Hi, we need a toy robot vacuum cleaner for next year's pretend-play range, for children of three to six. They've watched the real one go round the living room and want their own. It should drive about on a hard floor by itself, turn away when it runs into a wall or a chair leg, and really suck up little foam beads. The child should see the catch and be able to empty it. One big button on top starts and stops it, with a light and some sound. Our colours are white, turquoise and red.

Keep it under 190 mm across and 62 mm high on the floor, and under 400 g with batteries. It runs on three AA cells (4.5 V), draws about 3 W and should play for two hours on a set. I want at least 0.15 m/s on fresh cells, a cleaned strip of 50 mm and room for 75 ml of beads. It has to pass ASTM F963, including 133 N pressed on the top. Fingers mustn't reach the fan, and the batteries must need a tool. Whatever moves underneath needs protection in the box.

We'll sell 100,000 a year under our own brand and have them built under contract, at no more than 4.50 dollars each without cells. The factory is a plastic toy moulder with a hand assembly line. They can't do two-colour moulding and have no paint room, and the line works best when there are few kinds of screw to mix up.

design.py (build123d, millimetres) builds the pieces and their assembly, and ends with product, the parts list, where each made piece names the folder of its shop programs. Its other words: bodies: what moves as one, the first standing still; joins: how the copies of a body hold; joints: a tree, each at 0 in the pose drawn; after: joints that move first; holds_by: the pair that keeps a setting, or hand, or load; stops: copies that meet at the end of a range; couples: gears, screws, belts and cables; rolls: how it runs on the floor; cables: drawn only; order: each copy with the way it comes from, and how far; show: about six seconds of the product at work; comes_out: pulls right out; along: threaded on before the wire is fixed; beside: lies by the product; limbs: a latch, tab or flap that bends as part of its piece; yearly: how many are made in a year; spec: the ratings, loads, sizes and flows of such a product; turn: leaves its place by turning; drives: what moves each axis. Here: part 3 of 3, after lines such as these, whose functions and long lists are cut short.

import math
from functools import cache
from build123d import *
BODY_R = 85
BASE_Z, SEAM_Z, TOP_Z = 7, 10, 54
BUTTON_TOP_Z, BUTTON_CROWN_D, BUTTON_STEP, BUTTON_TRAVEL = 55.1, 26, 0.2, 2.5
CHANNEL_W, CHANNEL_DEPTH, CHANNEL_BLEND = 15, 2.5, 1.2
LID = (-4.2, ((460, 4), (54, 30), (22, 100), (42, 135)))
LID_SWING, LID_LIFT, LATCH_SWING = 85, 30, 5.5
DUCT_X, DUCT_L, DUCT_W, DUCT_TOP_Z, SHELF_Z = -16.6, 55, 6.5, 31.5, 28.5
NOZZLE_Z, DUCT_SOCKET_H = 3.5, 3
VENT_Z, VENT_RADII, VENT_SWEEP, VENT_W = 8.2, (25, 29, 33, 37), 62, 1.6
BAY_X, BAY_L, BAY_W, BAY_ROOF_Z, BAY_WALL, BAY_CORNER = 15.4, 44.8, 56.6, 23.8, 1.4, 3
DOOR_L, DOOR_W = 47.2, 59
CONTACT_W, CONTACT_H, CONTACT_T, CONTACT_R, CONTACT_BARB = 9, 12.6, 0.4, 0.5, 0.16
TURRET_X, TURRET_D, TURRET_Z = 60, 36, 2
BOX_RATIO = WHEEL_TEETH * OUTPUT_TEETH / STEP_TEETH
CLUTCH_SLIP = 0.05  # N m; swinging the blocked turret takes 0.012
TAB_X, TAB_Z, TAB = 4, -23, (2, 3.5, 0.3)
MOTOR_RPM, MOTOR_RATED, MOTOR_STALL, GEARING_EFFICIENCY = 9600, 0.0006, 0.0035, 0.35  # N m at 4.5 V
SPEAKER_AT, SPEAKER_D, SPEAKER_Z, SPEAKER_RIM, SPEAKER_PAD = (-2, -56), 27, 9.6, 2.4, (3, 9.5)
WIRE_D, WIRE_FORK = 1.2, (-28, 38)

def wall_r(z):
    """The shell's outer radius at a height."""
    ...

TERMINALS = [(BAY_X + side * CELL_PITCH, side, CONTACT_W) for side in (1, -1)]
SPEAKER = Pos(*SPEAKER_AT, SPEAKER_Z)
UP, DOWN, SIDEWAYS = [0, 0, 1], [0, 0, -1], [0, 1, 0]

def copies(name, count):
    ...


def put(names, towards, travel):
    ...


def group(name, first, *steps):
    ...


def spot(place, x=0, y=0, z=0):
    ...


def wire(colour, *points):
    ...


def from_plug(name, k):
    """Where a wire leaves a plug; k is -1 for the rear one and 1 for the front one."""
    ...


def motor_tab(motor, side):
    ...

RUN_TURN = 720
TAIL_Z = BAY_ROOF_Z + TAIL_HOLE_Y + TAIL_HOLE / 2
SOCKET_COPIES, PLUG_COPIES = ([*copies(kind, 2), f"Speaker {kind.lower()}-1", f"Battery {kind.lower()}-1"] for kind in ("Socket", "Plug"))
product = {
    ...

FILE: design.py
    # The axle has no motor of its own: it shares the spindle's with the swivel, as in a differential
    "drives": [
        {"joint": "spindle", "with": "axle", "by": ["Motor-1", "Motor rotor-1"], "speed": MOTOR_RPM * 6 / BOX_RATIO,
         "rated": round(MOTOR_RATED * BOX_RATIO * GEARING_EFFICIENCY, 4), "peak": CLUTCH_SLIP},
        {"joint": "fan", "by": ["Motor-2", "Motor rotor-2"], "rated": MOTOR_RATED, "peak": MOTOR_STALL, "speed": MOTOR_RPM * 6},
    ],
    # One rail: three AA cells, 4.5 V, 0.7 A running and 1.7 A as both motors start. It reaches J1 by the battery pair, and passes the
    # resettable fuse, a MOSFET against reversed cells and a second MOSFET (4 A), whose gate the latching switch works; that is also the stop.
    # Behind it, in parallel: the drive motor (J2, 0.3 A at most), the fan motor (J3, 0.37 A at most), the lamp (17 mA) and the melody chip
    # with its transistor and the speaker (J4, 70 mA at most). Each motor has a resettable fuse of its own. The drive's holds 0.3 A and is sure
    # to trip at 0.6 A, where the motor takes 1.25 W; a stall draws 0.85 A from fresh cells and 0.67 A at 3.6 V. The fan runs under load all
    # the time and is shut in, so its fuse holds 0.5 A, and is sure to trip at the 1 A of a stall on fresh cells. The fan's red wire goes to
    # the tab that turns it anticlockwise; the drive may turn either way. Wires are 26 AWG, and none crosses a joint. There are no sensors.
    "cables": [
        wire("red", from_plug("battery", 1), ((24, 36, 36), (0.6, 0, -0.8)), ((TERMINALS[0][0], BAY_W / 2, TAIL_Z), (0, -1, 0))),
        wire("black", from_plug("battery", -1), ((11.5, 34, 35), (-0.2, 0, -1)), ((6, 22, TAIL_Z), (-0.7, -0.7, 0)), ((TERMINALS[1][0], 5, TAIL_Z), (0, -1, 0)),
             ((TERMINALS[1][0], CONTACT_T - BAY_W / 2, TAIL_Z), (0, -1, 0))),
        wire("black", from_plug("drive", 1), ((25, -38, 39), (0.9, -0.4, -0.3)), (motor_tab(0, -1), (1, 0, 0))),
        wire("red", from_plug("drive", -1), ((22, -40, 33), (0.7, -0.4, -0.6)), (motor_tab(0, 1), (1, 0, 0))),
        *[wire(colour, from_plug("fan", k), ((2 + k, 38 + k, 33), (-0.4, 0.1, -1)), ((-12, WIRE_FORK[1] + 0.65 * k, 13), (-1, 0, -0.2)),
               ((WIRE_FORK[0], WIRE_FORK[1] + 0.65 * k, 11), (-1, 0, 0)), ((-36.5 - k, 26, 11), (0, -1, 0)), ((-36.5 - k, 7 + TAB_X * k, 12), (0, -1, 0)), (motor_tab(1, -k), (-1, 0, 0)))
          for colour, k in (("red", 1), ("black", -1))],
        *[wire(colour, from_plug("speaker", k), ((5 + k, -40, 33), (-0.3, -0.5, -0.8)), (spot(SPEAKER, k * SPEAKER_PAD[0], SPEAKER_PAD[1], SPEAKER_RIM + 0.6), DOWN))
          for colour, k in (("yellow", 1), ("blue", -1))],
    ],
    "order": [
        {"put": ["Base-1"]},
        put("Door nut-1", UP, 10),
        group("minus end", "End contact-2", put("Cell spring-1", SIDEWAYS, 10)), put("@minus end", DOWN, 30),
        group("left link", "Link contact-1", put("Cell spring-2", [0, -1, 0], 10)), put("@left link", DOWN, 30),
        group("right link", "Link contact-2", put("Cell spring-3", SIDEWAYS, 10)), put("@right link", DOWN, 30),
        put("End contact-1", DOWN, 30),

        *[step for k in (1, 2) for step in (group(f"idler {k}", f"Idler pin-{k}", put(f"Idler wheel-{k}", SIDEWAYS, 15)), put(f"@idler {k}", UP, 25))],
        put(copies("Idler hood", 2), UP, 20), put(copies("Hood screw", 4), UP, 15),
        put("Speaker-1", UP, 15),
        group("drive",
              "Turret body-1",
              group("spindle", "Spindle-1", put("Turret pinion-1", DOWN, 10)), put("@spindle", DOWN, 35),
              # The clutch is pressed on while the turret is still open, with an anvil under the spindle's end
              put("Gearbox case-1", UP, 30), put("Output gear-1", UP, 15), put("Clutch-1", UP, 15),
              group("axle", "Axle-1", put("Crown gear-1", SIDEWAYS, 25),
                    *[step for k, side in ((1, 1), (2, -1))
                      for step in (group(f"wheel {k}", f"Drive wheel-{k}", put(f"Tyre-{k}", [0, side, 0], 8)), put(f"@wheel {k}", [0, side, 0], 10))]),
              put("@axle", DOWN, 20), put("Turret plate-1", DOWN, 15), put("Gear pin-1", UP, 15),
              put("Step gear-1", UP, 15),
              group("drive motor", ["Motor-1", "Motor rotor-1"], put("Motor capacitor-1", [-1, 0, 0], 8), put("Worm-1", SIDEWAYS, 12)), put("@drive motor", UP, 25),
              put("Gearbox cover-1", UP, 15), put(copies("Cover screw", 2), UP, 15)),
        put("@drive", UP, 45), put(copies("Gearbox screw", 3), UP, 25),
        # Worm and impeller are pressed on with an anvil under the rear end of their motor's shaft
        group("fan", ["Motor-2", "Motor rotor-2"], put("Motor capacitor-2", [1, 0, 0], 8), put("Fan housing-1", UP, 35), put("Impeller-1", UP, 15)),
        put("@fan", UP, 25), put(copies("Fan screw", 2), DOWN, 25),
        group("board", "Board-1", put(["Switch-1", "Switch stem-1"], UP, 10), put(["Lamp-1", *SOCKET_COPIES], UP, 10)),
        put("@board", UP, 15), put(copies("Board screw", 2), UP, 15),
        put(["Plug-2", "Battery plug-1"], SIDEWAYS, 10), put(["Plug-1", "Speaker plug-1"], [0, -1, 0], 10),
        put("Button-1", UP, 25),
        group("shell", "Shell-1", put(["Left dots-1", "Right dots-1", "Lens-1"], DOWN, 50), {"put": ["Badge-1"], "path": [[4, 0, 0], [0, 0, -25]]}),
        put("@shell", UP, 55), put(copies("Case screw", 6), DOWN, 50),
        put("Filter mesh-1", UP, 15), put("Filter ring-1", UP, 15),
        group("lid", "Lid-1", put("Window-1", UP, 12)),
        {"put": ["@lid"], "turn": {"at": [LID[0], 0, TOP_Z], "axis": SIDEWAYS, "angle": LID_SWING}, "from": UP, "travel": LID_LIFT},
        put(copies("Cell", 3), DOWN, 25),
        put("Screw retainer-1", DOWN, 10),
        {"put": ["Battery door-1"], "turn": {"at": [BAY_X, -DOOR_W / 2, BASE_Z + 0.6], "axis": [-1, 0, 0], "angle": 15}, "path": [[0, 3, -0.8], [0, 0, -20]]},
        put("Door screw-1", DOWN, 12),
        put("Label-1", [1, 0, 0], 10),
        put("Turret cap-1", UP, 20),
    ],
    "beside": ["Turret cap-1"],
    "show": [
        {"move": {"button": -BUTTON_TRAVEL}, "seconds": 0.3},
        {"light": True, "move": {"button": -1.5}, "seconds": 0.2},
        {"move": {"spindle": -RUN_TURN, "swivel": RUN_TURN, "fan": 5 * RUN_TURN}, "seconds": 1.4, "steady": True},
        {"move": {"spindle": -RUN_TURN - 360, "fan": 7.5 * RUN_TURN}, "seconds": 0.7, "steady": True},
        {"move": {"spindle": -2 * RUN_TURN - 360, "swivel": 2 * RUN_TURN, "fan": 12.5 * RUN_TURN}, "seconds": 1.4, "steady": True},
        {"light": False, "move": {"button": 0}, "seconds": 0.3},
        {"move": {"left latch": LATCH_SWING, "right latch": LATCH_SWING}, "seconds": 0.2},
        {"move": {"lid.turn": LID_SWING}, "seconds": 1},
        {"move": {"lid.slide": LID_LIFT}, "seconds": 0.5},
    ],
    "spec": {
        "size": [2 * BODY_R, 2 * BODY_R, 55],
        "grams": 348,
        "loads": [{"on": "Shell-1", "newtons": 133, "way": DOWN, "at": [TURRET_X, 2 * CHANNEL_W, TOP_Z]}],  # the toy standard's compression test, ASTM F963
        "volts": 4.5, "watts": 3, "run_hours": 2, "use": "toy",
        "flows": [{"of": "air", "bar": 0.002, "in": [DUCT_X, 0, NOZZLE_Z + 1], "out": [1 - wall_r(VENT_Z + VENT_RADII[1]), 0, VENT_Z + VENT_RADII[1]]}],
    },
}
